Subject: Four-wheel-drive chassis for our robot kits

Hello,

We supply electronics kits to schools, clubs and small makers of demonstration machines, who build their own robots on top. We need a four-wheel-drive robot chassis, complete with motors, programmable drive electronics and a 7.4 V lithium pack. We expect to sell 1,000 a year. It is a middle-priced product: better than a toy, but within a school's budget.

In daily use it carries 0.5 kg, turns on the spot, reaches at least 0.9 m/s and lasts 15 minutes of hard driving. Each side's travel must be measured. For shows it must also carry 19 kg, spread over the top, on short, straight runs on a level floor. It works in dry rooms and yards and needs 18 mm of ground clearance.

It has to fit a shelf space 280 mm long, 230 mm wide and 110 mm high, and weigh no more than 1.6 kg.

Customers will add Grove sensor modules (2 mm holes at 20 mm pitch) and brackets on M3 screws. Small sensors should also look out at the front and rear through 12 mm openings. Wheels must interchange with 1/10 model-car wheels (12 mm hexagon, M4 screw).

A teacher must be able to stop a moving robot with one push from outside, and a broken switch wire must stop it too. It must charge without being opened. Pupils will take it apart with hand tools.

Our maker is a small metal and plastics workshop that assembles by hand. There is money for three moulds at most, and none for press tools.

Regards

---

## Two loads, far apart

I allow 1.4 kg for the chassis. Daily use is then 1.9 kg, or 4.7 N a wheel. The show load makes 20.4 kg, or 50 N a wheel. The first sizes the motors, the second the structure.

Turning on the spot drags all four tyres sideways. With a 160 mm wheelbase, a 169 mm track and friction of 0.6, each motor needs 0.6 × 4.7 N × 160/169 × 0.0425 m = 0.11 N m.

## Turning on the spot, and what it rules out

| Choice | Taken | Alternative | Why it loses |
|---|---|---|---|
| Steering | Sides run at different speeds | Steered front wheels | Even at 90 mm wheelbase and 30° lock, the radius is 90/tan 30° = 156 mm, not zero |
| Drive | A gearmotor at each wheel | One a side, with belts | Each motor needs 0.23 N m, and the belts add pulleys, axles and bearings |
| Wheelbase | 160 mm | 195 mm, the most that 280 mm allows with 85 mm wheels | Turning torque rises to 0.137 N m, close to the motor's rating |
| Frame | Four lengths of 35 × 20 × 3 angle, acrylic floor | Folded 3 mm aluminium tray | The tray's floor weighs 209 g, against 61 g of acrylic and 55 g of flanges, and it conducts under the board |

The gearmotor is a 25 mm unit, about 34:1, rated at 0.147 N m and stalling at 0.69 N m. It runs at 310 rpm free. At rated torque that falls to about 310 × (1 − 0.147/0.69) = 244 rpm, which is 1.09 m/s on 85 mm wheels.

There is no suspension. It would add joints at every wheel, and the foam-filled tyres take up small unevenness.

## Packing the space between the motors

Two gearmotors, each 50.8 mm long, lie end to end across the 129 mm inside width. This leaves 27.4 mm between the front cans for terminals and 10.8 mm between the rear encoder covers. Lengthways, 135 mm remains between front and rear gearboxes. The controller takes 80 mm of it and the pack 34 mm.

The rail's height follows from the gearbox. Between the floor and the end rails' flanges there is 30 mm for its 25 mm diameter.

One side rail serves both sides, turned end for end. Its flange has six threads, placed symmetrically, of which each side uses four.

## Taking 19 kg down to the ground

The load goes from the top plate through four posts into the end rails. Their flanges rest on the side rails' walls, so no corner screw carries it in shear. The posts stand 8 mm lengthways from the axles, so the side rails hardly bend.

- **Top plate, 1.5 mm.** The weakest section crosses one wide curved slot and two straight ones, where 85 mm of width is left. The bending moment there is 2,900 N mm, and 2,900/(85 × 1.5²/6) gives about 91 MPa on average. 6061-T6 yields at about 276 MPa. Stress will peak near the posts and slot ends. As a simple beam, the plate sags about 5 mm. A 2 mm plate would sag about 2 mm but weigh a third more; 1.5 mm suits daily loads, but the peaks must be worked out before release; 2 mm is the remedy.
- **Motor shaft, 4 mm.** The wheel's middle is 17 mm outside the start of the shaft's flat. 50 N × 17 mm / 5.1 mm³ = 167 MPa, without the notch at the flat. The steel's grade must be asked of the motor's maker.
- **Output bush.** It is 7 mm long and carries the wheel alone. Its outer end sees 50 × 24.5/7 = 175 N. That is not for daily work, and the maker's limit for a short run isn't in yet; if it is lower, the side rail needs a bearing.

## Wheels that interchange

A brass coupling joins the 4 mm shaft to the 12 mm hexagon. The shaft's end stops on the floor of the bore, which sets 0.5 mm between coupling and rail. The motor screws are countersunk, because pan heads would touch the coupling.

At 4,000 wheels a year, moulds for rim and tyre pay. They are the only two moulds.

## Pieces and how they are made

| Piece | Material | Process | What it asks of the shape |
|---|---|---|---|
| Side and end rails | Aluminium 6061-T6 | Saw, mill, tap, anodise | One stock section; 3 mm gives M3 a full diameter of thread |
| Corner angles | Mild steel S235 | Saw, mill, tap, zinc | One part for all corners |
| Floor, deck, battery strips | Acrylic | Laser | Flat, no threads |
| Top plate | Aluminium 6061-T6 | Laser, drill, anodise | Flat |
| Posts, couplings | Brass C360 | Turn from hexagon bar | Flats come from the bar |
| Rims | ABS, bright plated | Injection mould, two slides | Draft, even walls |
| Tyres | Natural rubber | Compression mould | Loose core for the hollow |
| Foam inserts, battery pads | Foam | Cut to length | Plain sections |
| Board spacers | PA6 | Cut from tube | Plain ring |
| Controller | FR4 | Etch, place, solder | Flat, drilled |

Gearmotors, battery, switch, connectors, nylon pillars, clips and screws are bought.

## Power and the stop

The pack is 7.4 V, 2,200 mAh. Four motors at 1.6 A, with pulses capped at 83%, draw 5.3 A, or about 5.5 A with the electronics. Stalled, they draw 4 × 9 A × 0.83 = 30 A. The XT60 pair (30 A) and the screw terminal (32 A) are chosen for that. A resettable fuse on each motor cuts a stall.

The toggle switch in the rear end rail carries only the 1 mA that holds two transistors on in the battery's return. Opening the switch or breaking its lead cuts off the whole board. The lever points aft when on, so a push from behind stops the robot. In a side rail the hand would reach in between running tyres and push towards the front one. So the switch sits in the middle of the rear end rail, where the tyres stand 138 mm apart: a hand 90 mm wide keeps 24 mm from each. In the rail's wall its tip would lie only 3 mm inside the ends of the rear tyres' soft spikes, which are 3 mm long and give way at a wall. In the flange, with the lever standing up, it lies 26 mm inside them, and a finger reaches it through the 32 mm between rail and top plate. The case has 0.9 mm to the encoder cover on each side.

All leads but the charging lead lie under the deck, and none crosses a moving joint. The charging lead comes up through a deck window to a clip that a hand reaches from the left, under the top plate.

## Putting it together and opening it again

1. Join floor, side rails and corner angles, then mount the controller.
2. Slide the gearmotors outward until their shafts stand through the rails; fit battery and leads.
3. Close the frame with the end rails, the rear one with the switch already in it, and plug in the switch's lead. It is short: unplug it before lifting the rail off again.
4. Fix the couplings, then the wheels. With a wheel on, its set screw is out of reach.
5. Lay on the deck, then add posts and top plate.

Changing the pack means taking off the plate, posts, deck and clamp strips, and unplugging the front motors' leads. I accept this because it charges in place.

## Check against the brief

| Target | Verdict |
|---|---|
| 280 × 230 × 110 mm | Met: 245 × 200 × 96.4 mm, over tyres and top screws |
| 1.6 kg | Met by estimate: 1.4 kg |
| 18 mm clearance | Open: 21.5 mm under the floor screws' ends, but 18.5 mm with the spikes flat, before the tyre gives; measure it loaded, and fit firmer foam if short |
| 0.9 m/s | Met by calculation: 1.09 m/s at rated torque |
| Turn on the spot with 0.5 kg | Met at friction 0.6: 0.11 of 0.147 N m; to be tested on carpet. Open on dry concrete, where rubber can pass 0.78 and overload the motors: that takes a stronger gearmotor |
| 15 minutes' hard driving | Met by calculation: 80% of 2.2 Ah at 5.5 A gives 19 minutes |
| 19 kg, straight and level | To be tested: plate, shafts, bushes, tyres, and rolling drag, of which rated torque covers 7% of the weight |
| Travel of each side | Met: an encoder on each rear motor |
| Programmable electronics | Open: the model has only the bare board and its connectors; the other parts must be added |
| Grove modules, M3 brackets | Met: 2 mm holes at 20 mm pitch, 4 mm slots and 3.4 mm holes for M3, as 3 mm holes would be a tight fit |
| 12 mm openings | Met, but the motors leave only 7.5 mm behind them; the buyer must say which sensors are to fit |
| Model-car wheels | Met: 12 mm hexagon, M4 |
| Stop; broken wire | Met by the planned circuit, and by the switch's place, which keeps the hand 24 mm from the tyres; to be tested |
| Charging unopened | Met: the lead reaches 80 mm past the tyres |
| Hand tools | Met; glued, soldered and crimped joints stay together |
| Dry rooms and yards | To be tested: dust in the open body, grip on rough ground |
| Three moulds, no press tools | Met: two moulds |
| Middle price | Not costed: needs quotes and the buyer's price |

Weak spots that stay open:

- The motors reach their rated torque when turning with about 1 kg aboard and stall at about 10 kg, so the show load must not be steered.
- On a rigid frame a wheel can lift on rough ground; if the robot sticks there, one axle must pivot.
- The body is open to dust and water; if dust gets at the gears, it needs side covers.
- Servo headers share pins with the encoders and a Grove socket, and need their own. The encoder header has no key, and must get one: a reversed plug swaps supply and signals.

design.py (build123d, millimetres) builds the pieces and their assembly, and ends with product, the parts list, where each made piece names the folder of its shop programs. Part 1 of 2:

FILE: design.py
"""Four-wheel-drive skid-steer robot chassis. X points forward, Y to the left, Z up."""
from math import cos, radians, tan

from build123d import *


# Running gear
WHEELBASE = 160
WHEEL_D, WHEEL_W = 85, 31
WHEEL_GAP = 1.5  # between a side rail and its wheels
GEAR_RATIO = 34
RATED_NM, STALL_NM, FREE_RPM = 0.147, 0.69, 310

# Threads
M3, M3_CLEAR, M3_PITCH = 3, 3.4, 0.5
M4, M4_CLEAR, M4_PITCH = 4, 4.5, 0.7
SINK_D = 6.8  # countersink for ISO 10642 M3

# Rails, both of one aluminium angle
RAIL_H, RAIL_FLANGE, RAIL_T = 35, 20, 3
SIDE_L, END_L = 200, 135
AXLE_UP = 20.5  # above a side rail's underside
SLOT_L, SLOT_W = 35.5, 4
RAIL_SLOTS = [(-8, 28), (8, 12)]
PORT_D, SWITCH_X = 6.5, -92  # the switch's hole, in the rear end rail's flange
SPARE_X, SPARE_UP = -27, 14.5  # a spare hole in the side rails
EYE_D, EYE_Y = 12, 41  # sensor holes in the end walls
SPARE_TAP_Y = 45

CORNER_H, CORNER_LEG, CORNER_T = 29, 12, 3
CORNER_HOLE = 7.5  # from the heel
CORNER_SIDE_PITCH, CORNER_END_PITCH = 21, 13
CORNER_RELIEF_R = 13.3  # clears the gearbox

# Top plate, deck and floor
PLATE_L, PLATE_W, PLATE_R = 199, 129, 5
TOP_T, ACRYLIC_T, FLOOR_PLAY = 1.5, 2, 0.3
TOP_STEPS = [(52, 2), (11, 3)]  # half length and depth of the steps in the long edges
SCOOP_W, SCOOP_DEPTH = 82, 5.5
TOP_SLOT_X, TOP_SLOT_Y = 38, 39.5
ARC_R, ARC_SPAN = 25.5, 78
KIDNEY_R, KIDNEY_SPAN, KIDNEY_W = 40.5, 29, 12
GROVE_D, GROVE_PITCH = 2, 20  # Grove modules' mounting grid
GROVE_END_ROWS = [(84, 4), (74, 3), (64, 4)]  # x and count
GROVE_SIDE_ROWS = [(55, 4), (45, 3)]  # y and count
GROVE_PAIR_X, GROVE_PAIR_Y = 54, 20
BRACKET_X, BRACKET_Y = 69.5, 10  # holes for sensor brackets
FIELD_SHIFT = (1.5, -2)  # the field of small holes lies off the plate's middle
POST_X, POST_Y = 88, 56
FIXING_X = 68  # floor screws, and the holes above them
DECK_L, DECK_W, DECK_R = 184, 132, 4
DECK_SIDE_BAY, DECK_SIDE_DEPTH, DECK_SIDE_R = 96, 8, 8
DECK_END_BAY, DECK_END_DEPTH = 96, 10
WINDOW_X, WINDOW_Y, WINDOW_L, WINDOW_W = 38.5, 30, 15, 24

# Posts
POST_AF, POST_H, STUD_L, POST_TAP, POST_DRILL = 5, 30, 6, 10, 11.5
RUN_OUT = 1.2  # the stud's plain shank, which lies in the deck; the posts are drawn up to 0.1 N m only, for the acrylic's sake
EDGE = 0.3  # broken edges and lead-ins

# Gearmotor 25GA-370
GEARBOX_D, GEARBOX_L, GEARBOX_PLATE, GEARBOX_WALL = 25, 20, 4, 0.6
GEARBOX_BACK, SPIGOT_D, BUSH_SEAT_L = 1.5, 6, 4.5
GEAR_PIN_D, GEAR_PIN_Y = 2, 6.7
GEARS = [(1, 16.5, 9.2, 1.5), (1, 14.5, 3.8, 2.5), (-1, 14, 9.2, 1.5), (-1, 12, 3.8, 2.5), (1, 11, 9.2, 1.5), (1, 6.5, 3.2, 3.5)]  # pin, depth, diameter, width
LAST_GEAR_D, PINION_D, GEAR_W, END_PLAY, SHAFT_TAIL_D = 9.8, 4, 3.4, 0.1, 3
PILOT_D, PILOT_L, PILOT_PLAY = 7, 2.5, 0.06
FACE_PITCH = 17
SHAFT_D, SHAFT_L, SHAFT_PLAY, FLAT_AT, FLAT_L = 4, 10, 0.04, 1.5, 7
CAN_D, CAN_L, CAN_WALL, CAP_T = 24.4, 30.8, 0.8, 2.5
ROTOR_D, SPINDLE_D, SPINDLE_OUT, AIR_GAP = 15.6, 2, 5, 0.4
ROTOR_MIDDLE, STACK_L, POLE_L, WINDING_L = 12, 16, 18, 20  # the middle lies this far behind the can's face
POLE_GAP, STACK_SLOT, WINDING_D, COMMUTATOR_D = 6, (5, 1.8), 11.6, 5
TAB_R, TAB_ANGLE, TAB_W, TAB_T, TAB_L = 9, 135, 2.8, 0.5, 7.5
PUSH_ON_L, PUSH_ON_GRIP, PUSH_ON_T, CRIMP_L = 12.5, 5, 2, 4
ENCODER_GAP, PCB_T, HALL_R, HALL_SIZE = 0.5, 1.6, 5.5, (3, 4, 1.4)
MAGNET_D, MAGNET_T, MAGNET_GAP = 13, 2.5, 2
COVER_WALL, COVER_LAP, COVER_ROOM = 0.6, 3, 0.2  # the encoder's cover: its wall, its lap on the can, its room over the tabs
TONGUE_W, LEAD_PITCH = 11, 4  # the encoder board's tongue, and the two motor leads that are soldered to its end
PH_PITCH, PH_X, PH_L, PH_W, PH_H, PH_WALL, PH_PLUG_OUT = 2, 9, 6, 10, 4.5, 0.6, 2  # JST PH, four poles

# Coupling for the 12 mm hexagon of 1/10 model-car wheels
HEX_AF, HEX_L, HEX_PLAY = 12, 6, 0.15
COUPLING_L, COUPLING_D, COUPLING_GAP = 18, 11.5, 0.5
COUPLING_TAP, COUPLING_DRILL = 6.5, 8
GRUB_AT = 3.5
SPRING_WASHER_D, SPRING_WASHER_T = 7, 1.2

# Rim: depths are measured from its outer face
LIP_R, LIP_T, SEAT_R, BARREL_R = 30.25, 1.6, 27.5, 26
LAND_W, LAND_DROP, LEDGE_DEPTH, LEDGE = 1.2, 0.5, 3.6, 0.4  # steps of the rim's face
LEAN, RIM_FILLET = 0.1, 0.5  # draft across a short wall; inside corners
BEAD_W, BEAD_RIB_R, BEAD_RIB_T = 2.6, 29, 1.2
WEB_DEPTH, WEB_T = 8.6, 2.2
DOME_R, DISH_R, DISH_FLOOR_R, DOME_DEPTH, DISH_DEPTH = 19.3, 12.3, 9.8, 5.8, 9
BOSS_R, WELL_R, BOSS_DEPTH = 7, 5.7, 5
HUB_R, HUB_WEB, SOCKET_L, SOCKET_DRAFT = 8.6, 2.5, 5.5, 0.6
SPOKES, SPOKE_W, WINDOW_R, DISH_RIB_T = 5, 9, 2.6, 1.2

# Tyre
CROWN_R, CROWN_W, SHOULDER_R, SHOULDER_FILLET, TYRE_WALL = 39.5, 17, 37.9, 1.5, 2.2
SPIKES, SPIKE_BASE_D, SPIKE_TIP_D, SPIKE_ROOT_L = 20, 3.8, 1.1, 4.4
SPIKE_ROWS = [(3.5, 0, 0), (6.3, 0.5, 0.1), (11, 0, 0.6), (13.2, 0.5, 1.1)]  # off the middle, stagger in pitches, drop of the tips
SEAM_W, SEAM_H = 0.8, 0.3
SHOULDER_STEP_R = 36.2  # the shoulders stand a seam's height proud of the sidewalls
GLUE, BEAD_STRETCH = 0.05, 0.5  # the glue line on the bead's flanks; the bead's radius under its seat's
FOAM_R, FOAM_BORE_R, FOAM_W = 36.8, 26.8, 20

# Controller, in its own plane
BOARD_L, BOARD_W, BOARD_STEP, BOARD_STEP_X, BOARD_R = 120, 80, 5, -19, 2.5
BOARD_X = -25.5  # of its middle, on the floor
BOARD_HOLE_Y, BOARD_HOLE_D = 31, 3.2
SPACER_D, SPACER_H, SPACER_PLAY = 5, 7, 0.2  # a spacer drops through the floor, which locates it, and stands on the rail
VH_X, VH_YS, VH_PITCH, VH_PIN, VH_DRILL = 47.5, (29, 18.5, 2, -8.5), 3.96, 1.14, 1.7  # JST VH motor sockets
VH_W, VH_FRONT, VH_BACK, VH_BASE, VH_WALL_T, VH_WALL_H, VH_H, VH_BARB = 7.9, 4.6, 2, 3.2, 1.2, 9.4, 16.5, 0.5
TERMINAL_AT, TERMINAL_PITCH, TERMINAL_DRILL = (48, -19), 6.35, 1.3  # Metz Connect type 701; its entries face the battery
TERMINAL_DEPTH, TERMINAL_BACK, TERMINAL_H, TERMINAL_ENTRY, TERMINAL_CAGE, TERMINAL_PIN = 12.5, 4.5, 21.5, 6.5, 4.2, 1.1
TERMINAL_BEVEL, TERMINAL_SCREW_D, TERMINAL_SLOT = 1.5, 4.8, (4.4, 0.8, 3.6)
FUSE_X, FUSE_YS, FUSE_PITCH, FUSE_PEG_D = 18, (20.25, -6.25), 22.5, 2.7  # Schurter OGN fuse holders, by their pegs
XH_AT, XH_DRILL = (0, 33.5), 1  # JST XH socket for the switch
XH_PITCH, XH_PIN, XH_END, XH_L, XH_T, XH_WALL, XH_FLOOR, XH_SOCKET_H = 2.5, 0.64, 1.6, 7.5, 4.1, 0.85, 2.3, 7
HEADER_AT, HEADER_PITCH, HEADER_PIN, HEADER_DRILL = (-41, 29.5), 2.54, 0.64, 1  # encoder header, two rows of four
HEADER_BASE, HEADER_PIN_H, HEADER_PLUG_H = 2.5, 6, 14
PIN_TAIL = 3.2

# Battery of two pouch cells, its clamp and its plugs
BATTERY_L, BATTERY_W, BATTERY_H, BATTERY_R = 90, 34, 18, 2
BATTERY_X, BATTERY_Y = 40.5, -5
STRIP_L, STRIP_W, STRIP_HOLES, STRIP_PITCH = 53, 12, 41, 40
PILLAR_AF, PILLAR_H, PAD_L, PAD_T = 5.5, 20, 20, 3  # the pillars' height squeezes the foam pads by a third
XT_W, XT_T, XT_SOCKET_L, XT_PLUG_L, XT_NOSE, XT_WALL, XT_R, XT_PITCH, XT_AT = 15.6, 8.2, 16, 8, 8, 0.8, 2.5, 7.2, (35, 52)  # XT60 pair, on edge
CLIP_BASE, CLIP_BASE_T, CLIP_L, CLIP_H, CLIP_JAW, CLIP_GAP, CLIP_FLARE = 14, 2.5, 6, 7, 1, 7.9, 1
CHARGE_AT = (-15, 50)  # the charging plug's clip on the deck, within reach from the left

# Miniature toggle switch, MTS-101 size: one lug in the middle, one at the front end, so the lever aft is on and a push from behind stops the robot
SWITCH_L, SWITCH_W, SWITCH_DEPTH, LUG_T, LUG_W, LUG_L, LUG_PITCH = 13, 8, 10, 0.8, 2.4, 4, 4.7
SWITCH_FRAME_L, SWITCH_FRAME_T = 8, 0.5
BUSH_D, BUSH_PITCH, BUSH_L, PIVOT_D = 6, 0.75, 8, 4
LEVER_L, LEVER_TIP_D, LEVER_THROW = 11, 3.2, 14
SWITCH_NUT_AF, SWITCH_NUT_T, SWITCH_WASHER_D, WASHER_T = 8, 1.6, 10, 0.5

# Leads
GRIP = 0.03  # by which a contact is tighter than its pin
POWER_WIRE, MOTOR_WIRE, SIGNAL_WIRE = 3.5, 1.8, 1.1
BEND = 3.1  # bend radius in diameters
PAIR_PITCH = 2.2  # of two motor wires that run together
POWER_PITCH = 4  # of the pack's two leads
PACK_LOOP_X, PACK_LOOP_Y, PACK_LOOP_Z = (29, 58), (14, 32), 56  # their loop over the pack: rear and front run; cross run and start of the descent; level

# Levels and places that follow from these
AXLE_X, AXLE_Z = WHEELBASE / 2, WHEEL_D / 2
SIDE_Y, END_X = END_L / 2, SIDE_L / 2 + RAIL_T
INSIDE_X, INSIDE_Y = SIDE_L / 2, SIDE_Y - RAIL_T
RAIL_Z = AXLE_Z - AXLE_UP
FLOOR_Z = RAIL_Z + RAIL_T
FLOOR_TOP = FLOOR_Z + ACRYLIC_T
DECK_Z = RAIL_Z + RAIL_H + RAIL_T
CORNER_Z = (FLOOR_TOP + DECK_Z - RAIL_T) / 2  # midway between the floor and the end rail's flange
POST_Z = DECK_Z + ACRYLIC_T
TOP_Z = POST_Z + POST_H
BOARD_Z = FLOOR_Z + SPACER_H
BOARD_TOP = BOARD_Z + PCB_T
STRIP_Z = FLOOR_TOP + PILLAR_H
MOTOR_L = GEARBOX_L + CAN_L
COUPLING_OUT = RAIL_T + COUPLING_GAP  # from the gearbox's face
COUPLING_BORE_L = SHAFT_L - COUPLING_OUT  # the shaft's end stops on the bore's floor, which sets the gap to the rail
WHEEL_OUT = RAIL_T + WHEEL_GAP + WHEEL_W / 2
FACE_Z = WHEEL_W / 2
SOCKET_Z = COUPLING_OUT + COUPLING_L - WHEEL_OUT  # floor of the rim's hexagon
BEAD_Z = FACE_Z - LIP_T
ENCODER_Z = -MOTOR_L - ENCODER_GAP - PCB_T  # the side that carries the sensors
PIVOT_Z = BUSH_L - 1

SIGNS = (1, -1)
CORNERS = [(1, 1), (-1, 1), (-1, -1), (1, -1)]  # front left, rear left, rear right, front right
UP = (Align.CENTER, Align.CENTER, Align.MIN)
DOWN = (Align.CENTER, Align.CENTER, Align.MAX)
BOARD_FIXINGS = [(BOARD_X + i * BOARD_HOLE_Y, j * POST_Y) for i, j in CORNERS]
FLOOR_FIXINGS = [(i * FIXING_X, j * POST_Y) for i, j in CORNERS]
STRIP_FIXINGS = [(BATTERY_X + i * STRIP_HOLES / 2, BATTERY_Y + j * STRIP_PITCH / 2) for i, j in CORNERS]
TABS = [Rot(0, 0, TAB_ANGLE + half) * Pos(TAB_R, 0, -MOTOR_L) for half in (0, 180)]

# Holes of the rails: (along, up) in the wall, (along, in) in the flange
SIDE_PILOTS = [(i * AXLE_X, AXLE_UP) for i in SIGNS]
SIDE_PORTS = [(SPARE_X, SPARE_UP)]
SIDE_SINKS = [(i * AXLE_X + j * FACE_PITCH / 2, AXLE_UP) for i, j in CORNERS] + [(i * (INSIDE_X - CORNER_HOLE), CORNER_Z - RAIL_Z + j * CORNER_SIDE_PITCH / 2) for i, j in CORNERS]
SIDE_TAPS = [(x, SIDE_Y - POST_Y) for x in sorted({i * x for i in SIGNS for x, _ in BOARD_FIXINGS + FLOOR_FIXINGS})]
END_EYES = [(i * EYE_Y, DECK_Z - AXLE_Z - RAIL_T) for i in SIGNS]
END_SINKS = [(i * (INSIDE_Y - CORNER_HOLE), DECK_Z - CORNER_Z + j * CORNER_END_PITCH / 2) for i, j in CORNERS]
END_TAPS = [(i * y, END_X - POST_X) for i in SIGNS for y in (POST_Y, SPARE_TAP_Y)]


# Frame

def angle_bar(length, sinks, taps):
    """A length of rail along X: the wall's outer face at y = 0, the flange's at z = 0."""
    with BuildPart() as bar:
        with BuildSketch(Plane.YZ):
            Rectangle(RAIL_T, RAIL_H, align=Align.MIN)
            Rectangle(RAIL_FLANGE, RAIL_T, align=Align.MIN)
        extrude(amount=length / 2, both=True)
        with Locations(Plane.XZ), Locations(*sinks):
            CounterSinkHole(M3_CLEAR / 2, SINK_D / 2, RAIL_T, 90)
        with Locations(*taps):
            Hole(M3 / 2, RAIL_T)
    return bar.part


def make_side_rail():
    with BuildPart() as rail:
        add(angle_bar(SIDE_L, SIDE_SINKS, SIDE_TAPS))
        with BuildSketch(Plane.XZ):
            with Locations(*SIDE_PILOTS):
                Circle(PILOT_D / 2)
            with Locations(*SIDE_PORTS):
                Circle(PORT_D / 2)
            with Locations(*RAIL_SLOTS):
                SlotOverall(SLOT_L, SLOT_W)
        extrude(amount=-RAIL_T, mode=Mode.SUBTRACT)
        with Locations(Plane.XZ.offset(-RAIL_T).reverse()), Locations(*[(x, -z) for x, z in SIDE_PILOTS]):
            CounterSinkHole(PILOT_D / 2, PILOT_D / 2 + EDGE, RAIL_T, 90)
    return rail.part


def make_end_rail():
    with BuildPart() as rail:
        add(angle_bar(END_L, END_SINKS, END_TAPS))
        with Locations(Plane.XZ), Locations(*END_EYES):
            Hole(EYE_D / 2, RAIL_T)
        with Locations((0, END_X + SWITCH_X)):  # for the switch; spare in the front rail
            Hole(PORT_D / 2, RAIL_T)
    return rail.part


def make_corner_angle():
    """Heel on the Z axis; the leg along X lies on the side rail, the leg along Y on the end rail."""
    with BuildPart() as angle:
        with BuildSketch():
            Rectangle(CORNER_LEG, CORNER_T, align=Align.MIN)
            Rectangle(CORNER_T, CORNER_LEG, align=Align.MIN)
        extrude(amount=CORNER_H / 2, both=True)
        with BuildSketch(Plane.XZ):
            with Locations((INSIDE_X - AXLE_X, 0)):
                Circle(CORNER_RELIEF_R)
            with Locations((CORNER_HOLE, 0)), GridLocations(0, CORNER_SIDE_PITCH, 1, 2):
                Circle(M3 / 2)
        extrude(amount=-CORNER_T, mode=Mode.SUBTRACT)
        with BuildSketch(Plane.YZ), Locations((CORNER_HOLE, 0)), GridLocations(0, CORNER_END_PITCH, 1, 2):
            Circle(M3 / 2)
        extrude(amount=CORNER_T, mode=Mode.SUBTRACT)
    return angle.part


def make_floor():
    with BuildPart() as floor:
        with BuildSketch():
            RectangleRounded(PLATE_L, PLATE_W - FLOOR_PLAY, PLATE_R)
            with Locations(*FLOOR_FIXINGS, *STRIP_FIXINGS):
                Circle(M3_CLEAR / 2, mode=Mode.SUBTRACT)
            with Locations(*BOARD_FIXINGS):
                Circle((SPACER_D + SPACER_PLAY) / 2, mode=Mode.SUBTRACT)
        extrude(amount=ACRYLIC_T)
    return floor.part


def make_deck():
    with BuildPart() as deck:
        with BuildSketch() as plan:
            Rectangle(DECK_L, DECK_W)
            with GridLocations(DECK_L, 0, 2, 1):
                Rectangle(2 * DECK_END_DEPTH, DECK_END_BAY, mode=Mode.SUBTRACT)
            fillet(plan.vertices(), DECK_R)
            with GridLocations(0, DECK_W + 2, 1, 2):
                RectangleRounded(DECK_SIDE_BAY, 2 * DECK_SIDE_DEPTH + 2, DECK_SIDE_R, mode=Mode.SUBTRACT)
            with GridLocations(2 * WINDOW_X, 2 * WINDOW_Y, 2, 2):
                RectangleRounded(WINDOW_L, WINDOW_W, DECK_R, mode=Mode.SUBTRACT)
            with GridLocations(2 * POST_X, 2 * POST_Y, 2, 2):
                Circle(M3_CLEAR / 2, mode=Mode.SUBTRACT)
        extrude(amount=ACRYLIC_T)
    return deck.part


def make_top_plate():
    scoop_r = (SCOOP_W**2 / 4 + SCOOP_DEPTH**2) / (2 * SCOOP_DEPTH)
    with BuildPart() as plate:
        with BuildSketch():
            RectangleRounded(PLATE_L, PLATE_W, PLATE_R)
            with GridLocations(PLATE_L + 2 * (scoop_r - SCOOP_DEPTH), 0, 2, 1):
                Circle(scoop_r, mode=Mode.SUBTRACT)
            for half, depth in TOP_STEPS:
                with PolarLocations(PLATE_W / 2, 2, 90):
                    Polygon((0, half + depth), (-depth, half), (-depth, -half), (0, -half - depth), align=None, mode=Mode.SUBTRACT)
        extrude(amount=TOP_T)
        with BuildSketch():
            with GridLocations(2 * TOP_SLOT_X, 2 * TOP_SLOT_Y, 2, 2):
                SlotOverall(SLOT_L, SLOT_W)
            for turn in (0, 180):
                SlotArc(Edge.make_circle(ARC_R, start_angle=90 - ARC_SPAN / 2, end_angle=90 + ARC_SPAN / 2), SLOT_W, rotation=turn)
                SlotArc(Edge.make_circle(KIDNEY_R, start_angle=180 - KIDNEY_SPAN / 2, end_angle=180 + KIDNEY_SPAN / 2), KIDNEY_W, rotation=turn)
            with GridLocations(2 * POST_X, 2 * POST_Y, 2, 2):
                Circle(M3_CLEAR / 2)
        extrude(amount=TOP_T, mode=Mode.SUBTRACT)
        with Locations(FIELD_SHIFT):
            for x, count in GROVE_END_ROWS:
                with GridLocations(2 * x, GROVE_PITCH, 2, count):
                    Hole(GROVE_D / 2)
            for y, count in GROVE_SIDE_ROWS:
                with GridLocations(GROVE_PITCH, 2 * y, count, 2):
                    Hole(GROVE_D / 2)
            with GridLocations(2 * GROVE_PAIR_X, 2 * GROVE_PAIR_Y, 2, 2):
                Hole(GROVE_D / 2)
            for x, y in ((BRACKET_X, BRACKET_Y), (FIXING_X, POST_Y)):
                with GridLocations(2 * x, 2 * y, 2, 2):
                    Hole(M3_CLEAR / 2)
    return plate.part


def make_post():
    with BuildPart() as post:
        with BuildSketch():
            RegularPolygon(POST_AF / 2, 6, major_radius=False)
        extrude(amount=POST_H)
        Cylinder(M3 / 2, STUD_L, align=DOWN)
        chamfer(post.edges().sort_by(Axis.Z)[0], EDGE)
        with Locations((0, 0, POST_H)):
            CounterSinkHole(M3 / 2, M3 / 2 + EDGE, POST_TAP, 90)
            Hole((M3 - M3_PITCH) / 2, POST_DRILL)
    return post.part


def make_spacer():
    return washer(SPACER_D, BOARD_HOLE_D, SPACER_H)


def make_battery_strip():
    with BuildPart() as strip:
        with BuildSketch():
            RectangleRounded(STRIP_L, STRIP_W, ACRYLIC_T)
            with GridLocations(STRIP_HOLES, 0, 2, 1):
                Circle(M3_CLEAR / 2, mode=Mode.SUBTRACT)
        extrude(amount=ACRYLIC_T)
    return strip.part


def make_battery_pad():
    with BuildPart() as pad:
        Box(PAD_L, STRIP_W, PAD_T, align=DOWN)
    return pad.part


# Wheel: axis along Z, the outer face toward +Z

def make_coupling():
    with BuildPart() as coupling:
        Cylinder(COUPLING_D / 2, COUPLING_L - HEX_L, align=UP)
        chamfer(coupling.edges().sort_by(Axis.Z)[0], EDGE)
        with BuildSketch(Plane.XY.offset(COUPLING_L)):
            RegularPolygon(HEX_AF / 2, 6, major_radius=False)
        extrude(amount=-HEX_L)
        with BuildSketch(Plane.XZ):  # lead-in on the hexagon's corners
            Polygon((HEX_AF / 2 - EDGE, COUPLING_L), (HEX_AF, COUPLING_L), (HEX_AF, COUPLING_L - HEX_AF / 2 - EDGE), align=None)
        revolve(axis=Axis.Z, mode=Mode.SUBTRACT)
        with Locations((0, 0, COUPLING_L)):
            CounterSinkHole(M4 / 2, M4 / 2 + EDGE, COUPLING_TAP, 90)
            Hole((M4 - M4_PITCH) / 2, COUPLING_DRILL)
        with Locations(Plane.XY.reverse()):
            CounterSinkHole(SHAFT_D / 2, SHAFT_D / 2 + EDGE, COUPLING_BORE_L, 90)
        with BuildSketch(Plane.XZ), Locations((0, GRUB_AT)):
            Circle(M3 / 2)
        extrude(amount=-COUPLING_D, mode=Mode.SUBTRACT)
    return coupling.part


def rim_section():
    """Half the rim's cross-section, from the screw's hole out over the face and back underneath."""
    web, dome, dish, boss, ledge, land = (FACE_Z - depth for depth in (WEB_DEPTH, DOME_DEPTH, DISH_DEPTH, BOSS_DEPTH, LEDGE_DEPTH, LAND_DROP))
    seat, rib, hub, bore = SOCKET_Z + HUB_WEB, BEAD_Z - BEAD_W, SOCKET_Z - SOCKET_L, BARREL_R - LEDGE
    well_root, boss_root, barrel_root = (WELL_R - 2 * LEAN, seat), (BOSS_R + LEAN, dish), (bore, web)
    barrel_under, dome_under, hub_root = (bore, web - WEB_T), (DISH_R + 1, dome - WEB_T), (HUB_R + 2 * LEAN, dish - WEB_T + 2 * LEAN)
    face = [(M4_CLEAR / 2, seat), well_root, (WELL_R, boss), (BOSS_R - LEAN, boss), boss_root, (DISH_FLOOR_R, dish), (DISH_R, dome), (DISH_R + 1, dome)]
    flange = [(DOME_R, web), barrel_root, (bore + 2 * LEAN, ledge - LEDGE), (BARREL_R + LEAN, ledge), (BARREL_R + 1.5 * LEAN, land - LAND_DROP), (BARREL_R + LEAN + LAND_DROP, land),
              (LIP_R - LAND_W - EDGE, land), (LIP_R - LAND_W, FACE_Z), (LIP_R - EDGE, FACE_Z), (LIP_R, FACE_Z - EDGE)]
    bead = [(LIP_R, BEAD_Z + LEAN), (SEAT_R, BEAD_Z), (SEAT_R, rib), (BEAD_RIB_R, rib - LEAN), (BEAD_RIB_R, rib - BEAD_RIB_T + LEAN), (SEAT_R, rib - BEAD_RIB_T)]
    inner_bead = [(r, -z) for r, z in reversed(bead)]
    under = [(LIP_R, -FACE_Z), (BARREL_R + LEDGE, -FACE_Z), (BARREL_R, LEDGE - FACE_Z), barrel_under, (DOME_R - WEB_T / 3, web - WEB_T), dome_under,
             (DISH_FLOOR_R + 1, hub_root[1]), hub_root, (HUB_R, hub), (M4_CLEAR / 2, hub)]
    with BuildSketch() as section:
        with BuildLine():
            Polyline(*flange, *bead, *inner_bead, *under, *face)
            TangentArc(face[-1], flange[0], tangent=(1, -0.12))
        make_face()
        for corner in (well_root, boss_root, barrel_root, barrel_under, dome_under, hub_root, *(p for p in bead + inner_bead if p[0] == SEAT_R)):
            fillet(section.vertices().sort_by_distance(corner)[0], RIM_FILLET)
    return section.sketch


def make_rim():
    with BuildPart() as rim:
        revolve(Plane.XZ * rim_section(), Axis.Z)
        with BuildSketch(Plane.XY.offset(FACE_Z - WEB_DEPTH + 1)) as windows:
            Circle(BARREL_R - LEDGE - RIM_FILLET - LEAN)
            Circle(DOME_R + LEAN, mode=Mode.SUBTRACT)
            with PolarLocations(DOME_R, SPOKES):
                Rectangle(DOME_R, SPOKE_W, mode=Mode.SUBTRACT)
            fillet(windows.vertices(), WINDOW_R)
        extrude(amount=-WEB_T - 2, mode=Mode.SUBTRACT)
        with BuildSketch(Plane.XY.offset(FACE_Z - DOME_DEPTH - LEDGE)), PolarLocations((BOSS_R + DISH_R) / 2 - 2 * LEAN, SPOKES):
            Rectangle(DISH_R - BOSS_R, DISH_RIB_T)
        extrude(amount=DOME_DEPTH - DISH_DEPTH + LEDGE)
        with BuildSketch(Plane.XY.offset(SOCKET_Z)):
            RegularPolygon((HEX_AF + HEX_PLAY) / 2, 6, major_radius=False)
        extrude(amount=-SOCKET_L, taper=-SOCKET_DRAFT, mode=Mode.SUBTRACT)
        fillet(rim.faces().filter_by(Plane.XY).filter_by_position(Axis.Z, SOCKET_Z, SOCKET_Z)[0].outer_wire().edges(), EDGE)
        chamfer(rim.faces().filter_by(Plane.XY).sort_by_distance((0, 0, SOCKET_Z - SOCKET_L - HUB_R))[0].inner_wires()[0].edges(), EDGE)
    return rim.part


def tyre_section():
    lip, seat, heel = LIP_R + LEAN, SEAT_R - BEAD_STRETCH, BEAD_Z - BEAD_W + GLUE
    bead = [(lip, FACE_Z - SEAM_H), (lip, BEAD_Z + LEAN - GLUE), (seat, BEAD_Z - GLUE), (seat, heel), (LIP_R + 1, heel), (LIP_R + 3, FACE_Z - TYRE_WALL), (SHOULDER_R - TYRE_WALL, FACE_Z - TYRE_WALL)]
    with BuildSketch() as section:
        with BuildLine():
            Polyline((SHOULDER_R, FACE_Z), (SHOULDER_STEP_R, FACE_Z), (SHOULDER_STEP_R - SEAM_H, FACE_Z - SEAM_H), *bead)
            for radius, end in ((CROWN_R - TYRE_WALL, bead[-1]), (CROWN_R, (SHOULDER_R, FACE_Z))):
                Polyline((radius, 0), (radius, CROWN_W / 2), end)
            mirror(about=Plane.XZ)
        make_face()
        fillet([v for v in section.vertices() if abs(v.X - SHOULDER_R) < 0.01], SHOULDER_FILLET)
        with Locations((CROWN_R, 0)):
            Rectangle(2 * SEAM_H, SEAM_W)
    return section.sketch


def make_tyre():
    with BuildPart() as tyre:
        revolve(Plane.XZ * tyre_section(), Axis.Z)
        roots = [Rot(0, 0, 360 / SPIKES * (k + stagger + 0.25)) * Pos(WHEEL_D / 2 - drop, 0, side * off) * Rot(0, 90, 0)
                 for off, stagger, drop in SPIKE_ROWS for side in SIGNS for k in range(SPIKES)]
        with Locations(*roots):
            Cone(SPIKE_BASE_D / 2, SPIKE_TIP_D / 2, SPIKE_ROOT_L, align=DOWN)
    return tyre.part


def make_foam_insert():
    with BuildPart() as foam:
        Cylinder(FOAM_R, FOAM_W)
        Hole(FOAM_BORE_R)
    return foam.part


# Gearmotor, one bought unit: its face at z = 0, the shaft toward +Z; teeth and windings are plain rounds

def make_gearbox():
    room = GEARBOX_L - GEARBOX_PLATE - GEARBOX_BACK
    with BuildPart() as box:
        Cylinder(GEARBOX_D / 2, GEARBOX_L, align=DOWN)
        chamfer(box.edges().filter_by(GeomType.CIRCLE), EDGE)
        with Locations((0, 0, -GEARBOX_PLATE)):
            Cylinder(GEARBOX_D / 2 - GEARBOX_WALL, room, align=DOWN, mode=Mode.SUBTRACT)
            with GridLocations(0, 2 * GEAR_PIN_Y, 1, 2):
                Cylinder(GEAR_PIN_D / 2, room + GEARBOX_BACK / 2, align=DOWN)
        for side, depth, d, width in GEARS:
            with Locations((0, side * GEAR_PIN_Y, -depth)):
                Cylinder(d / 2, width)
        Hole(SPIGOT_D / 2, GEARBOX_PLATE)
        with Locations((0, 0, -GEARBOX_L)):
            Hole(SPIGOT_D / 2, GEARBOX_BACK)
        with GridLocations(FACE_PITCH, 0, 2, 1):
            Hole(M3 / 2, GEARBOX_PLATE)
    return box.part


def make_output_bush():
    with BuildPart() as bush:
        Cylinder((PILOT_D - PILOT_PLAY) / 2, PILOT_L, align=UP)
        chamfer(bush.edges().sort_by(Axis.Z)[-1], EDGE)
        Cylinder(SPIGOT_D / 2, BUSH_SEAT_L, align=DOWN)
        Hole(SHAFT_D / 2)
    return bush.part


def make_output_shaft():
    gear = BUSH_SEAT_L + END_PLAY
    with BuildPart() as shaft:
        with Locations((0, 0, SHAFT_L)):
            Cylinder((SHAFT_D - SHAFT_PLAY) / 2, SHAFT_L + gear, align=DOWN)
        chamfer(shaft.edges().sort_by(Axis.Z)[-1], EDGE)
        with Locations((0, 0, -gear)):
            Cylinder(LAST_GEAR_D / 2, GEAR_W, align=DOWN)
            Cylinder(SHAFT_TAIL_D / 2, GEARBOX_L - SPINDLE_OUT - gear - END_PLAY, align=DOWN)
        with Locations((0, FLAT_AT, SHAFT_L)):
            Box(SHAFT_D, SHAFT_D, FLAT_L, align=(Align.CENTER, Align.MIN, Align.MAX), mode=Mode.SUBTRACT)
    return shaft.part


def make_pinion():
    with BuildPart() as pinion:
        with Locations((0, 0, SPINDLE_OUT - GEARBOX_L)):
            Cylinder(PINION_D / 2, GEAR_W, align=DOWN)
            Hole(SPINDLE_D / 2)
    return pinion.part


def make_motor_can():
    with BuildPart() as can:
        with Locations((0, 0, -GEARBOX_L)):
            Cylinder(CAN_D / 2, CAN_L, align=DOWN)
            chamfer(can.edges().filter_by(GeomType.CIRCLE), CAN_WALL / 2)
            Cylinder(SPIGOT_D / 2, GEARBOX_BACK, align=UP)  # front bearing
        with Locations((0, 0, -GEARBOX_L - CAN_WALL)):
            Cylinder(CAN_D / 2 - CAN_WALL, CAN_L - CAN_WALL - CAP_T, align=DOWN, mode=Mode.SUBTRACT)
        with BuildSketch(Plane.XY.offset(-GEARBOX_L - ROTOR_MIDDLE)):  # the two magnets
            Circle(CAN_D / 2 - CAN_WALL / 2)
            Circle(ROTOR_D / 2 + AIR_GAP, mode=Mode.SUBTRACT)
            Rectangle(CAN_D, POLE_GAP, mode=Mode.SUBTRACT)
        extrude(amount=POLE_L / 2, both=True)
        with Locations(*TABS):
            Box(TAB_T, TAB_W, TAB_L, align=DOWN)
        Hole((SPINDLE_D + SHAFT_PLAY) / 2, 2 * MOTOR_L)
    return can.part


def armature(tail):
    with BuildPart() as rotor:
        with Locations((0, 0, SPINDLE_OUT - GEARBOX_L)):
            Cylinder(SPINDLE_D / 2, SPINDLE_OUT + CAN_L + tail, align=DOWN)
        with BuildSketch(Plane.XY.offset(-GEARBOX_L - ROTOR_MIDDLE)):  # three-pole stack
            Circle(ROTOR_D / 2)
            with PolarLocations(ROTOR_D / 2, 3):
                Rectangle(*STACK_SLOT, mode=Mode.SUBTRACT)
        extrude(amount=STACK_L / 2, both=True)
        with Locations((0, 0, -GEARBOX_L - ROTOR_MIDDLE)):
            Cylinder(WINDING_D / 2, WINDING_L)
            Cylinder(COMMUTATOR_D / 2, CAN_L - CAP_T - ROTOR_MIDDLE - END_PLAY, align=DOWN)
    return rotor.part


def make_armature():
    return armature(0)


def make_encoder_armature():
    return armature(ENCODER_GAP + PCB_T + MAGNET_GAP + MAGNET_T)


def make_encoder():
    with BuildPart() as encoder:
        with BuildSketch(Plane.XY.offset(ENCODER_Z)):
            Circle(CAN_D / 2)
            Rectangle(PH_X + PH_L, TONGUE_W, align=(Align.MIN, Align.CENTER))
            Circle(PILOT_D / 2, mode=Mode.SUBTRACT)
        extrude(amount=PCB_T)
        with Locations(*TABS):
            Box(TAB_T + 0.1, TAB_W + 0.1, TAB_L, align=DOWN, mode=Mode.SUBTRACT)
        with Locations((0, 0, ENCODER_Z)):
            with PolarLocations(HALL_R, 2, 180, 180):  # Hall sensors, a quarter turn apart
                Box(*HALL_SIZE, align=DOWN)
            with Locations((PH_X + PH_L / 2, 0)):  # socket
                Box(PH_L, PH_W, PH_H, align=DOWN)
        with Locations((PH_X + PH_L / 2 + 1, 0, ENCODER_Z - PH_H / 2)):
            Box(PH_L, PH_W - 2 * PH_WALL - GRIP, PH_H - 2 * PH_WALL - GRIP, mode=Mode.SUBTRACT)
    return encoder.part


def make_encoder_magnet():
    with BuildPart() as magnet:
        with Locations((0, 0, ENCODER_Z - MAGNET_GAP)):
            Cylinder(MAGNET_D / 2, MAGNET_T, align=DOWN)
        Hole(SPINDLE_D / 2, 2 * MOTOR_L)
    return magnet.part


def make_encoder_cover():
    """Pushed over the can's end: it shuts in magnet and tabs, and has a notch for the board's tongue."""
    depth = COVER_LAP + TAB_L + COVER_ROOM
    with BuildPart() as cover:
        with Locations((0, 0, COVER_LAP - MOTOR_L)):
            Cylinder(CAN_D / 2 + COVER_WALL, depth + COVER_WALL, align=DOWN)
            chamfer(cover.edges().sort_by(Axis.Z)[0], EDGE)
            Hole(CAN_D / 2, depth)
        with Locations((0, 0, ENCODER_Z - PH_H)):
            Box(CAN_D, TONGUE_W, depth, align=(Align.MIN, Align.CENTER, Align.MIN), mode=Mode.SUBTRACT)
    return cover.part


# Connectors, switch and battery, all bought, and the controller's bare board

def make_encoder_plug():
    with BuildPart() as plug:
        with Locations((PH_X + 1, 0, ENCODER_Z - PH_H / 2)):
            Box(PH_L - 1 + PH_PLUG_OUT, PH_W - 2 * PH_WALL, PH_H - 2 * PH_WALL, align=(Align.MIN, Align.CENTER, Align.CENTER))
    return plug.part


def make_push_on():
    with BuildPart() as terminal:
        Box(PUSH_ON_T, TAB_W + 1, PUSH_ON_GRIP + 1, align=DOWN)
        Cylinder(MOTOR_WIRE / 2, PUSH_ON_L, align=DOWN)
        with Locations((0, 0, -PUSH_ON_L)):
            Cylinder(MOTOR_WIRE / 2 + EDGE, CRIMP_L, align=UP)
        Box(TAB_T - GRIP, TAB_W - GRIP, PUSH_ON_GRIP, align=DOWN, mode=Mode.SUBTRACT)
    return terminal.part


def make_motor_socket():
    with BuildPart() as socket:
        with Locations((0, -VH_FRONT)):
            Box(VH_W, VH_FRONT + VH_BACK, VH_BASE, align=(Align.CENTER, Align.MIN, Align.MIN))
        with BuildSketch(Plane.YZ):  # latch wall, which also keys the plug
            back = VH_BACK + VH_WALL_T
            Polygon((VH_BACK, 0), (back, 0), (back, VH_WALL_H - 2), (back + VH_BARB, VH_WALL_H - 2), (back, VH_WALL_H), (VH_BACK, VH_WALL_H), align=None)
        extrude(amount=VH_PITCH / 2 + 0.5, both=True)
        with Locations((0, 0, -PIN_TAIL)), GridLocations(VH_PITCH, 0, 2, 1):
            Box(VH_PIN, VH_PIN, PIN_TAIL + VH_WALL_H + 1, align=UP)
    return socket.part


def make_motor_plug():
    with BuildPart() as plug:
        with Locations((0, -VH_FRONT, VH_BASE)):
            Box(VH_W, VH_FRONT + VH_BACK - 0.1, VH_H - VH_BASE, align=(Align.CENTER, Align.MIN, Align.MIN))
        with BuildSketch(Plane.YZ):  # latch
            back, hook = VH_BACK + VH_WALL_T + 0.05, VH_WALL_H - 2.05
            Polygon((0, VH_H - 2), (back + VH_BARB, VH_H - 2), (back + VH_BARB, hook), (back, hook), (back + VH_BARB, hook - 1.5), (back + VH_BARB + 0.9, hook - 1.5), (back + VH_BARB + 0.9, VH_H), (0, VH_H), align=None)
        extrude(amount=VH_PITCH / 2, both=True)
        with GridLocations(VH_PITCH, 0, 2, 1):
            Box(VH_PIN, VH_PIN, VH_WALL_H + 1.5, align=UP, mode=Mode.SUBTRACT)
    return plug.part


def make_battery_terminal():
    """Wires enter from +X."""
    with BuildPart() as block:
        with Locations((TERMINAL_DEPTH / 2 - TERMINAL_BACK, 0)):
            Box(TERMINAL_DEPTH, 2 * TERMINAL_PITCH, TERMINAL_H, align=UP)
        chamfer(block.edges().filter_by(Axis.Y).group_by(Axis.Z)[-1], TERMINAL_BEVEL)
        with GridLocations(0, TERMINAL_PITCH, 1, 2):
            Cylinder(TERMINAL_PIN / 2, PIN_TAIL, align=DOWN)
            with Locations((0, 0, TERMINAL_ENTRY)):
                Box(TERMINAL_DEPTH, TERMINAL_CAGE, TERMINAL_CAGE, align=(Align.MIN, Align.CENTER, Align.CENTER), mode=Mode.SUBTRACT)
            with Locations((0, 0, TERMINAL_H)):  # sunk, slotted screws
                Hole(TERMINAL_SCREW_D / 2, 1)
                Box(*TERMINAL_SLOT, mode=Mode.SUBTRACT)
    return block.part


def make_encoder_header():
    with BuildPart() as header:
        Box(4 * HEADER_PITCH, 2 * HEADER_PITCH, HEADER_BASE, align=UP)
        with Locations((0, 0, -PIN_TAIL)), GridLocations(HEADER_PITCH, HEADER_PITCH, 4, 2):
            Box(HEADER_PIN, HEADER_PIN, PIN_TAIL + HEADER_BASE + HEADER_PIN_H, align=UP)
    return header.part


def make_header_plug():
    with BuildPart() as plug:
        Box(4 * HEADER_PITCH, HEADER_PITCH - 0.14, HEADER_PLUG_H, align=UP)
        with GridLocations(HEADER_PITCH, 0, 4, 1):
            Box(HEADER_PIN - GRIP, HEADER_PIN - GRIP, HEADER_PIN_H + 0.5, align=UP, mode=Mode.SUBTRACT)
    return plug.part


def make_controller():
    x, y, step = BOARD_L / 2, BOARD_W / 2, BOARD_STEP
    with BuildPart() as board:
        with BuildSketch() as plan:
            Polygon((-x, y - step), (-x, step - y), (step - x, -y), (BOARD_STEP_X - step, -y), (BOARD_STEP_X, step - y), (x, step - y),
                    (x, y - step), (x - step, y), (BOARD_STEP_X + step, y), (BOARD_STEP_X, y - step), align=None)
            fillet(plan.vertices(), BOARD_R)
        extrude(amount=PCB_T)
        with GridLocations(2 * POST_Y, 2 * BOARD_HOLE_Y, 2, 2):
            Hole(BOARD_HOLE_D / 2)
        with Locations(*[(VH_X, y) for y in VH_YS]), GridLocations(VH_PITCH, 0, 2, 1):
            Hole(VH_DRILL / 2)
        with Locations(TERMINAL_AT), GridLocations(TERMINAL_PITCH, 0, 2, 1):
            Hole(TERMINAL_DRILL / 2)
        with Locations(XH_AT), GridLocations(XH_PITCH, 0, 2, 1):
            Hole(XH_DRILL / 2)
        with Locations(*[(FUSE_X, y) for y in FUSE_YS]):
            Hole(FUSE_PEG_D / 2)
        with Locations(HEADER_AT), GridLocations(HEADER_PITCH, HEADER_PITCH, 4, 2):
            Hole(HEADER_DRILL / 2)
    return board.part


def make_battery():
    with BuildPart() as pack:
        Box(BATTERY_W, BATTERY_L, BATTERY_H, align=UP)
        fillet(pack.edges().filter_by(Axis.Y), BATTERY_R)
        fillet(pack.faces().filter_by(Plane.XZ).edges(), BATTERY_R / 2)
    return pack.part


def xt_outline(inset):
    """Round on the minus side, which is uppermost, square on the plus side: the pair mates one way only."""
    with BuildSketch() as outline:
        Rectangle(XT_T - 2 * inset, XT_W - 2 * inset)
        fillet(outline.vertices().group_by(Axis.Y)[-1], XT_R)
    return Plane.YZ * outline.sketch


def make_battery_plug():
    with BuildPart() as plug:
        extrude(xt_outline(0), XT_PLUG_L)
        extrude(xt_outline(XT_WALL), -XT_NOSE)
    return plug.part


def make_supply_socket():
    with BuildPart() as socket:
        extrude(xt_outline(0), -XT_SOCKET_L)
        extrude(xt_outline(XT_WALL + GRIP / 2), -XT_NOSE, mode=Mode.SUBTRACT)
    return socket.part


def xh_plug(poles):
    """JST XH: the nose at z = 0, the wires enter from above."""
    with BuildPart() as plug:
        Box((poles - 1) * XH_PITCH + 2 * XH_END, XH_T, XH_L, align=UP)
        with GridLocations(XH_PITCH, 0, poles, 1):
            Box(XH_PIN, XH_PIN, XH_SOCKET_H - XH_FLOOR, align=UP, mode=Mode.SUBTRACT)
    return plug.part


def make_charge_plug():
    return xh_plug(3)


def make_switch_plug():
    return xh_plug(2)  # without the ribs that key it


def make_switch_socket():
    width = XH_PITCH + 2 * XH_END
    with BuildPart() as socket:
        Box(width + 2 * XH_WALL, XH_T + 2 * XH_WALL, XH_SOCKET_H, align=UP)
        with Locations((0, 0, XH_FLOOR)):
            Box(width - GRIP, XH_T - GRIP, XH_SOCKET_H, align=UP, mode=Mode.SUBTRACT)
        with Locations((0, 0, -PIN_TAIL)), GridLocations(XH_PITCH, 0, 2, 1):
            Box(XH_PIN, XH_PIN, PIN_TAIL + XH_SOCKET_H - 1, align=UP)
    return socket.part


def make_plug_clip():
    """The plug lies along X on the base, between two jaws that stand a little closer than it is wide."""
    jaw, top = CLIP_GAP / 2, CLIP_BASE_T + CLIP_H
    with BuildPart() as clip:
        Box(CLIP_BASE, CLIP_BASE, CLIP_BASE_T, align=UP)
        fillet(clip.edges().filter_by(Axis.Z), CLIP_BASE_T)
        with BuildSketch(Plane.YZ):
            Polygon((jaw, 0), (jaw + CLIP_JAW, 0), (jaw + CLIP_JAW, top - 2 * CLIP_FLARE), (jaw + CLIP_JAW + CLIP_FLARE, top), (jaw + CLIP_FLARE, top), (jaw, top - 2 * CLIP_FLARE), align=None)
            mirror(about=Plane.YZ)
        extrude(amount=CLIP_L / 2, both=True)
    return clip.part


def make_switch():
    with BuildPart() as switch:
        with Locations((0, 0, -SWITCH_DEPTH)):
            Box(SWITCH_L, SWITCH_W, SWITCH_DEPTH - SWITCH_FRAME_T, align=UP)
            with Locations((0, 0), (LUG_PITCH, 0)):
                Box(LUG_T, LUG_W, LUG_L, align=DOWN)
    return switch.part


def make_switch_bush():
    """With the steel frame round the case, whose shoulder bears on the inside of the rail at z = 0."""
    with BuildPart() as bush:
        Box(SWITCH_FRAME_L, SWITCH_W + 2 * SWITCH_FRAME_T, SWITCH_DEPTH - 1, align=DOWN)
        with Locations((0, 0, -SWITCH_FRAME_T)):
            Box(SWITCH_L, SWITCH_W, SWITCH_DEPTH, align=DOWN, mode=Mode.SUBTRACT)
        Cylinder(BUSH_D / 2, BUSH_L, align=UP)
        chamfer(bush.edges().sort_by(Axis.Z)[-1], EDGE)
        with Locations((0, 0, PIVOT_Z)):
            Sphere(PIVOT_D / 2 + 0.03, mode=Mode.SUBTRACT)
    return bush.part


def make_switch_lever():
    with BuildPart() as lever:
        Sphere(PIVOT_D / 2)
        Cone(1, LEVER_TIP_D / 2 - 0.05, LEVER_L, align=UP)
        with Locations((0, 0, LEVER_L)):
            Sphere(LEVER_TIP_D / 2)
    return lever.part


# Fasteners

def washer(outer, bore, thickness):
    with BuildPart() as ring:
        Cylinder(outer / 2, thickness, align=UP)
        Hole(bore / 2)
    return ring.part


def nut(flats, thread, height):
    with BuildPart() as hexagon:
        with BuildSketch():
            RegularPolygon(flats / 2, 6, major_radius=False)
        extrude(amount=height)
        Hole(thread / 2)
    return hexagon.part


def make_spring_washer():
    with BuildPart() as ring:
        add(washer(SPRING_WASHER_D, M4 + 0.1, SPRING_WASHER_T))
        Box(SPRING_WASHER_D, 0.4, SPRING_WASHER_T, align=(Align.MIN, Align.CENTER, Align.MIN), mode=Mode.SUBTRACT)
    return ring.part


def pan_screw(thread, length):
    """ISO 7045."""
    head, height = {M3: (5.6, 2.4), M4: (8, 3.1)}[thread]
    with BuildPart() as screw:
        Cylinder(head / 2, height, align=UP)
        fillet(screw.edges().sort_by(Axis.Z)[-1], 0.55 * height)
        Cylinder(thread / 2, length, align=DOWN)
        chamfer(screw.edges().sort_by(Axis.Z)[0], 0.12 * thread)
        with Locations((0, 0, height)), PolarLocations(0, 2, 0, 180):
            Box(thread, thread / 4, height / 2, align=DOWN, mode=Mode.SUBTRACT)
    return screw.part


def sunk_screw(length):
    """ISO 10642 M3."""
    head, height, key = 6.72, 1.86, 2
    with BuildPart() as screw:
        Cone(M3 / 2, head / 2, height, align=DOWN)
        Cylinder(M3 / 2, length, align=DOWN)
        chamfer(screw.edges().sort_by(Axis.Z)[0], EDGE)
        with BuildSketch():
            RegularPolygon(key / 2, 6, major_radius=False)
        extrude(amount=-1.3, mode=Mode.SUBTRACT)
    return screw.part


def set_screw(length):
    """ISO 4026 M3."""
    with BuildPart() as screw:
        Cylinder(M3 / 2, length, align=DOWN)
        chamfer(screw.edges().sort_by(Axis.Z)[0], 0.36)
        with BuildSketch():
            RegularPolygon(0.75, 6, major_radius=False)
        extrude(amount=-1.5, mode=Mode.SUBTRACT)
    return screw.part


def lead(d, colour, *corners):
    """A wire on the frame that runs straight from corner to corner and takes each on its bend radius."""
    points = [Vector(c) for c in corners]
    ways = [(b - a).normalized() for a, b in zip(points, points[1:])]
    through = [(points[0], ways[0])]
    for corner, before, after in zip(points[1:], ways, ways[1:]):
        turn = radians(before.get_angle(after))
        reach, sag = BEND * d * tan(turn / 2), BEND * d * (1 / cos(turn / 2) - 1)
        through += [(corner - before * reach, before), (corner + (after - before).normalized() * sag, (before + after).normalized()), (corner + after * reach, after)]
    through.append((points[-1], ways[-1]))
    return {"d": d, "finish": f"{colour} plastic", "through": [["frame", list(at), list(way)] for at, way in through]}

if __name__ == "__main__":
    SPOKE_ANGLES = (180, 180, -13, -22)
    AXES = ("front left", "rear left", "rear right", "front right")
    motors = [Pos(i * AXLE_X, j * INSIDE_Y, AXLE_Z) * Rot(-90 * j, 0, 0) for i, j in CORNERS]
    front_motors, rear_motors = motors[::3], motors[1:3]
    shafts = [motor * Rot(0, 0, angle) for motor, angle in zip(motors, SPOKE_ANGLES)]
    rims = [shaft * Pos(0, 0, WHEEL_OUT) for shaft in shafts]
    tyres = [motor * Pos(0, 0, WHEEL_OUT) * Rot(0, 0, -90 / SPIKES) for motor in motors]
    side_rails = [Rot(0, 0, turn) * Pos(0, -SIDE_Y, RAIL_Z) for turn in (0, 180)]
    end_rails = [Rot(0, 0, turn) * Pos(0, -END_X, DECK_Z) * Rot(0, 180, 0) for turn in (90, -90)]
    corners = [Location(Plane((i * INSIDE_X, j * INSIDE_Y, CORNER_Z), (-i, 0, 0), (0, 0, i * j))) for i, j in CORNERS]
    posts = [Pos(i * POST_X, j * POST_Y) for i, j in CORNERS]
    board = Pos(BOARD_X, 0, BOARD_Z) * Rot(0, 0, 90)
    on_board = board * Pos(0, 0, PCB_T)
    sockets = [on_board * Pos(VH_X, y) for y in VH_YS]
    header_rows = [on_board * Pos(*HEADER_AT, HEADER_BASE) * Pos(0, side * HEADER_PITCH / 2) for side in (-1, 1)]
    terminal = on_board * Pos(*TERMINAL_AT) * Rot(0, 0, -90)
    switch_socket = on_board * Pos(*XH_AT)
    push_ons = [motor * tab * Pos(0, 0, PUSH_ON_GRIP - TAB_L) for motor in front_motors for tab in TABS]
    switch = Pos(SWITCH_X, 0, DECK_Z - RAIL_T)
    lever = switch * Pos(0, 0, PIVOT_Z) * Rot(0, -LEVER_THROW, 0)
    battery_plug = Pos(*XT_AT, FLOOR_TOP + CLIP_BASE_T + XT_W / 2)
    clips = [Pos(*XT_AT, FLOOR_TOP) * Pos(-XT_SOCKET_L / 2, 0), Pos(*CHARGE_AT, POST_Z) * Rot(0, 0, 90)]
    strips = [Pos(BATTERY_X, BATTERY_Y + j * STRIP_PITCH / 2, STRIP_Z) for j in SIGNS]
    charge_plug = Pos(*CHARGE_AT, POST_Z + CLIP_BASE_T + XH_T / 2) * Rot(90, 0, 0) * Pos(0, 0, CLIP_L / 2 - XH_L)
    in_wall = lambda rails, holes: [rail * Pos(along, 0, up) * Rot(90, 0, 0) for rail in rails for along, up in holes]

    side_rail, end_rail, corner_angle, post = make_side_rail(), make_end_rail(), make_corner_angle(), make_post()
    spacer, pillar, strip, pad, clip = make_spacer(), nut(PILLAR_AF, M3, PILLAR_H), make_battery_strip(), make_battery_pad(), make_plug_clip()
    coupling, rim, tyre, foam, spring_washer = make_coupling(), make_rim(), make_tyre(), make_foam_insert(), make_spring_washer()
    gearbox, bush, shaft, pinion, can = make_gearbox(), make_output_bush(), make_output_shaft(), make_pinion(), make_motor_can()
    plain_rotor, encoder_rotor, encoder, magnet, cover = make_armature(), make_encoder_armature(), make_encoder(), make_encoder_magnet(), make_encoder_cover()
    push_on, motor_socket, motor_plug, encoder_plug, header_plug = make_push_on(), make_motor_socket(), make_motor_plug(), make_encoder_plug(), make_header_plug()
    frame_screw, floor_screw, top_screw, board_screw, strip_screw = sunk_screw(6), pan_screw(M3, 6), pan_screw(M3, 10), pan_screw(M3, 12), pan_screw(M3, 8)
    wheel_screw, grub, plain_washer = pan_screw(M4, 8), set_screw(4), washer(7, 3.2, WASHER_T)

    assembly = Compound(children=[
        *[at * side_rail for at in side_rails],  # Side rail
        *[at * end_rail for at in end_rails],  # End rail
        *[at * corner_angle for at in corners],  # Corner angle
        *[at * frame_screw for at in in_wall(side_rails, SIDE_SINKS[4:]) + in_wall(end_rails, END_SINKS)],  # Frame screw
        Pos(0, 0, FLOOR_Z) * make_floor(),  # Floor-1
        *[Pos(x, y, FLOOR_TOP) * plain_washer for x, y in FLOOR_FIXINGS],  # Floor washer
        *[Pos(x, y, FLOOR_TOP + WASHER_T) * floor_screw for x, y in FLOOR_FIXINGS],  # Floor screw
        Pos(0, 0, DECK_Z) * make_deck(),  # Deck-1
        *[at * Pos(0, 0, POST_Z) * post for at in posts],  # Post
        Pos(0, 0, TOP_Z) * make_top_plate(),  # Top plate-1
        *[at * Pos(0, 0, TOP_Z + TOP_T) * plain_washer for at in posts],  # Top washer
        *[at * Pos(0, 0, TOP_Z + TOP_T + WASHER_T) * top_screw for at in posts],  # Top screw
        *[at * gearbox for at in motors],  # Gearbox
        *[at * bush for at in motors],  # Output bush
        *[at * shaft for at in shafts],  # Output shaft
        *[at * pinion for at in motors],  # Pinion
        *[at * can for at in motors],  # Motor can
        *[at * plain_rotor for at in front_motors],  # Armature
        *[at * encoder_rotor for at in rear_motors],  # Encoder armature
        *[at * encoder for at in rear_motors],  # Encoder
        *[at * magnet for at in rear_motors],  # Encoder magnet
        *[at * cover for at in rear_motors],  # Encoder cover
        *[at * Pos(i * FACE_PITCH / 2, 0, RAIL_T) * frame_screw for at in motors for i in SIGNS],  # Motor screw
        *[at * Pos(0, 0, COUPLING_OUT) * coupling for at in shafts],  # Coupling
        *[at * Pos(0, FLAT_AT + 4, COUPLING_OUT + GRUB_AT) * Rot(-90, 0, 0) * grub for at in shafts],  # Set screw
        *[at * rim for at in rims],  # Rim
        *[at * foam for at in tyres],  # Foam insert
        *[at * tyre for at in tyres],  # Tyre
        *[at * Pos(0, 0, SOCKET_Z + HUB_WEB) * spring_washer for at in rims],  # Spring washer
        *[at * Pos(0, 0, SOCKET_Z + HUB_WEB + SPRING_WASHER_T) * wheel_screw for at in rims],  # Wheel screw
        *[Pos(x, y, FLOOR_Z) * spacer for x, y in BOARD_FIXINGS],  # Spacer
        board * make_controller(),  # Controller-1
        *[Pos(x, y, BOARD_TOP) * board_screw for x, y in BOARD_FIXINGS],  # Board screw
        *[at * motor_socket for at in sockets],  # Motor socket
        *[at * motor_plug for at in sockets],  # Motor plug
        terminal * make_battery_terminal(),  # Battery terminal-1
        on_board * Pos(*HEADER_AT) * make_encoder_header(),  # Encoder header-1
        *[at * header_plug for at in header_rows],  # Header plug
        switch_socket * make_switch_socket(),  # Switch socket-1
        switch_socket * Pos(0, 0, XH_FLOOR) * make_switch_plug(),  # Switch plug-1
        *[at * encoder_plug for at in rear_motors],  # Encoder plug
        *[at * push_on for at in push_ons],  # Push on terminal
        Pos(BATTERY_X, BATTERY_Y, FLOOR_TOP) * make_battery(),  # Battery-1
        *[Pos(x, y, FLOOR_TOP) * Rot(0, 0, 30) * pillar for x, y in STRIP_FIXINGS],  # Battery pillar
        *[at * strip for at in strips],  # Battery strip
        *[at * pad for at in strips],  # Battery pad
        *[Pos(x, y, z) * Rot(turn, 0, 0) * strip_screw for z, turn in ((FLOOR_Z, 180), (STRIP_Z + ACRYLIC_T, 0)) for x, y in STRIP_FIXINGS],  # Strip screw
        *[at * clip for at in clips],  # Plug clip
        charge_plug * make_charge_plug(),  # Charge plug-1
        battery_plug * make_battery_plug(),  # Battery plug-1
        battery_plug * make_supply_socket(),  # Supply socket-1
        switch * make_switch(),  # Switch-1
        switch * make_switch_bush(),  # Switch bush-1
        lever * make_switch_lever(),  # Switch lever-1
        switch * Pos(0, 0, RAIL_T) * washer(SWITCH_WASHER_D, BUSH_D + 0.2, WASHER_T),  # Switch washer-1
        switch * Pos(0, 0, RAIL_T + WASHER_T) * nut(SWITCH_NUT_AF, BUSH_D, SWITCH_NUT_T),  # Switch nut-1
    ])

    # The ways of the leads
    def spot(place, x=0, y=0, z=0):
        return (place * Pos(x, y, z)).position

    LEVELS = (DECK_Z - MOTOR_WIRE - 2, DECK_Z - MOTOR_WIRE - 2 + PAIR_PITCH)  # a motor's two wires run one above the other under the deck

    def into_plug(socket, pole, *corners):
        """A motor's wire: round the corners given, then from the right down into its plug. The right motors lie the other way up, red above black."""
        end, level = spot(sockets[socket], (pole - 0.5) * VH_PITCH, 0, VH_H), LEVELS[pole]
        return lead(MOTOR_WIRE, ("red", "black")[(pole + socket // 2) % 2], *corners, (end.X, VH_X - 15, level), (end.X, end.Y, level), end)

    def front_lead(side, pole, socket, dip):
        """From a push-on terminal inward between the cans, up, and back over the battery; dip lets it pass under the rear right motor's."""
        tab = sorted(push_ons[2 * side:2 * side + 2], key=lambda at: at.position.Z)[pole]
        start, level, lane = spot(tab, z=-PUSH_ON_L), LEVELS[pole] - dip, spot(sockets[socket]).X + 2
        y, inner = start.Y - SIGNS[side] * (BEND * MOTOR_WIRE + 0.1), start.X < AXLE_X
        if pole:
            climb = [(60 if inner else 73, level)]
        else:
            climb = [(61.5, start.Z), (60.5, level)] if inner else [(53, level)]
        onward = [(lane, y, level), (lane, 15, level)] if dip else [(lane, y, level)]
        return into_plug(socket, pole, start, (start.X, y, start.Z), *[(x, y, z) for x, z in climb], *onward)

    def rear_lead(side, pole, socket):
        """From the tongue of an encoder's board, outside its cover, forward and up."""
        start = spot(rear_motors[side], PH_X + PH_L, 0, ENCODER_Z + PCB_T / 4) + (0, 0, (pole - 0.5) * LEAD_PITCH)
        x, level = start.X + BEND * MOTOR_WIRE + 0.1 + (1 - pole) * PAIR_PITCH, LEVELS[pole]
        onward = [(x, start.Y + 10, level)] if side == 0 else [(spot(sockets[socket]).X - 2, start.Y, level)]
        return into_plug(socket, pole, start, (x, start.Y, start.Z), (x, start.Y, level), *onward)
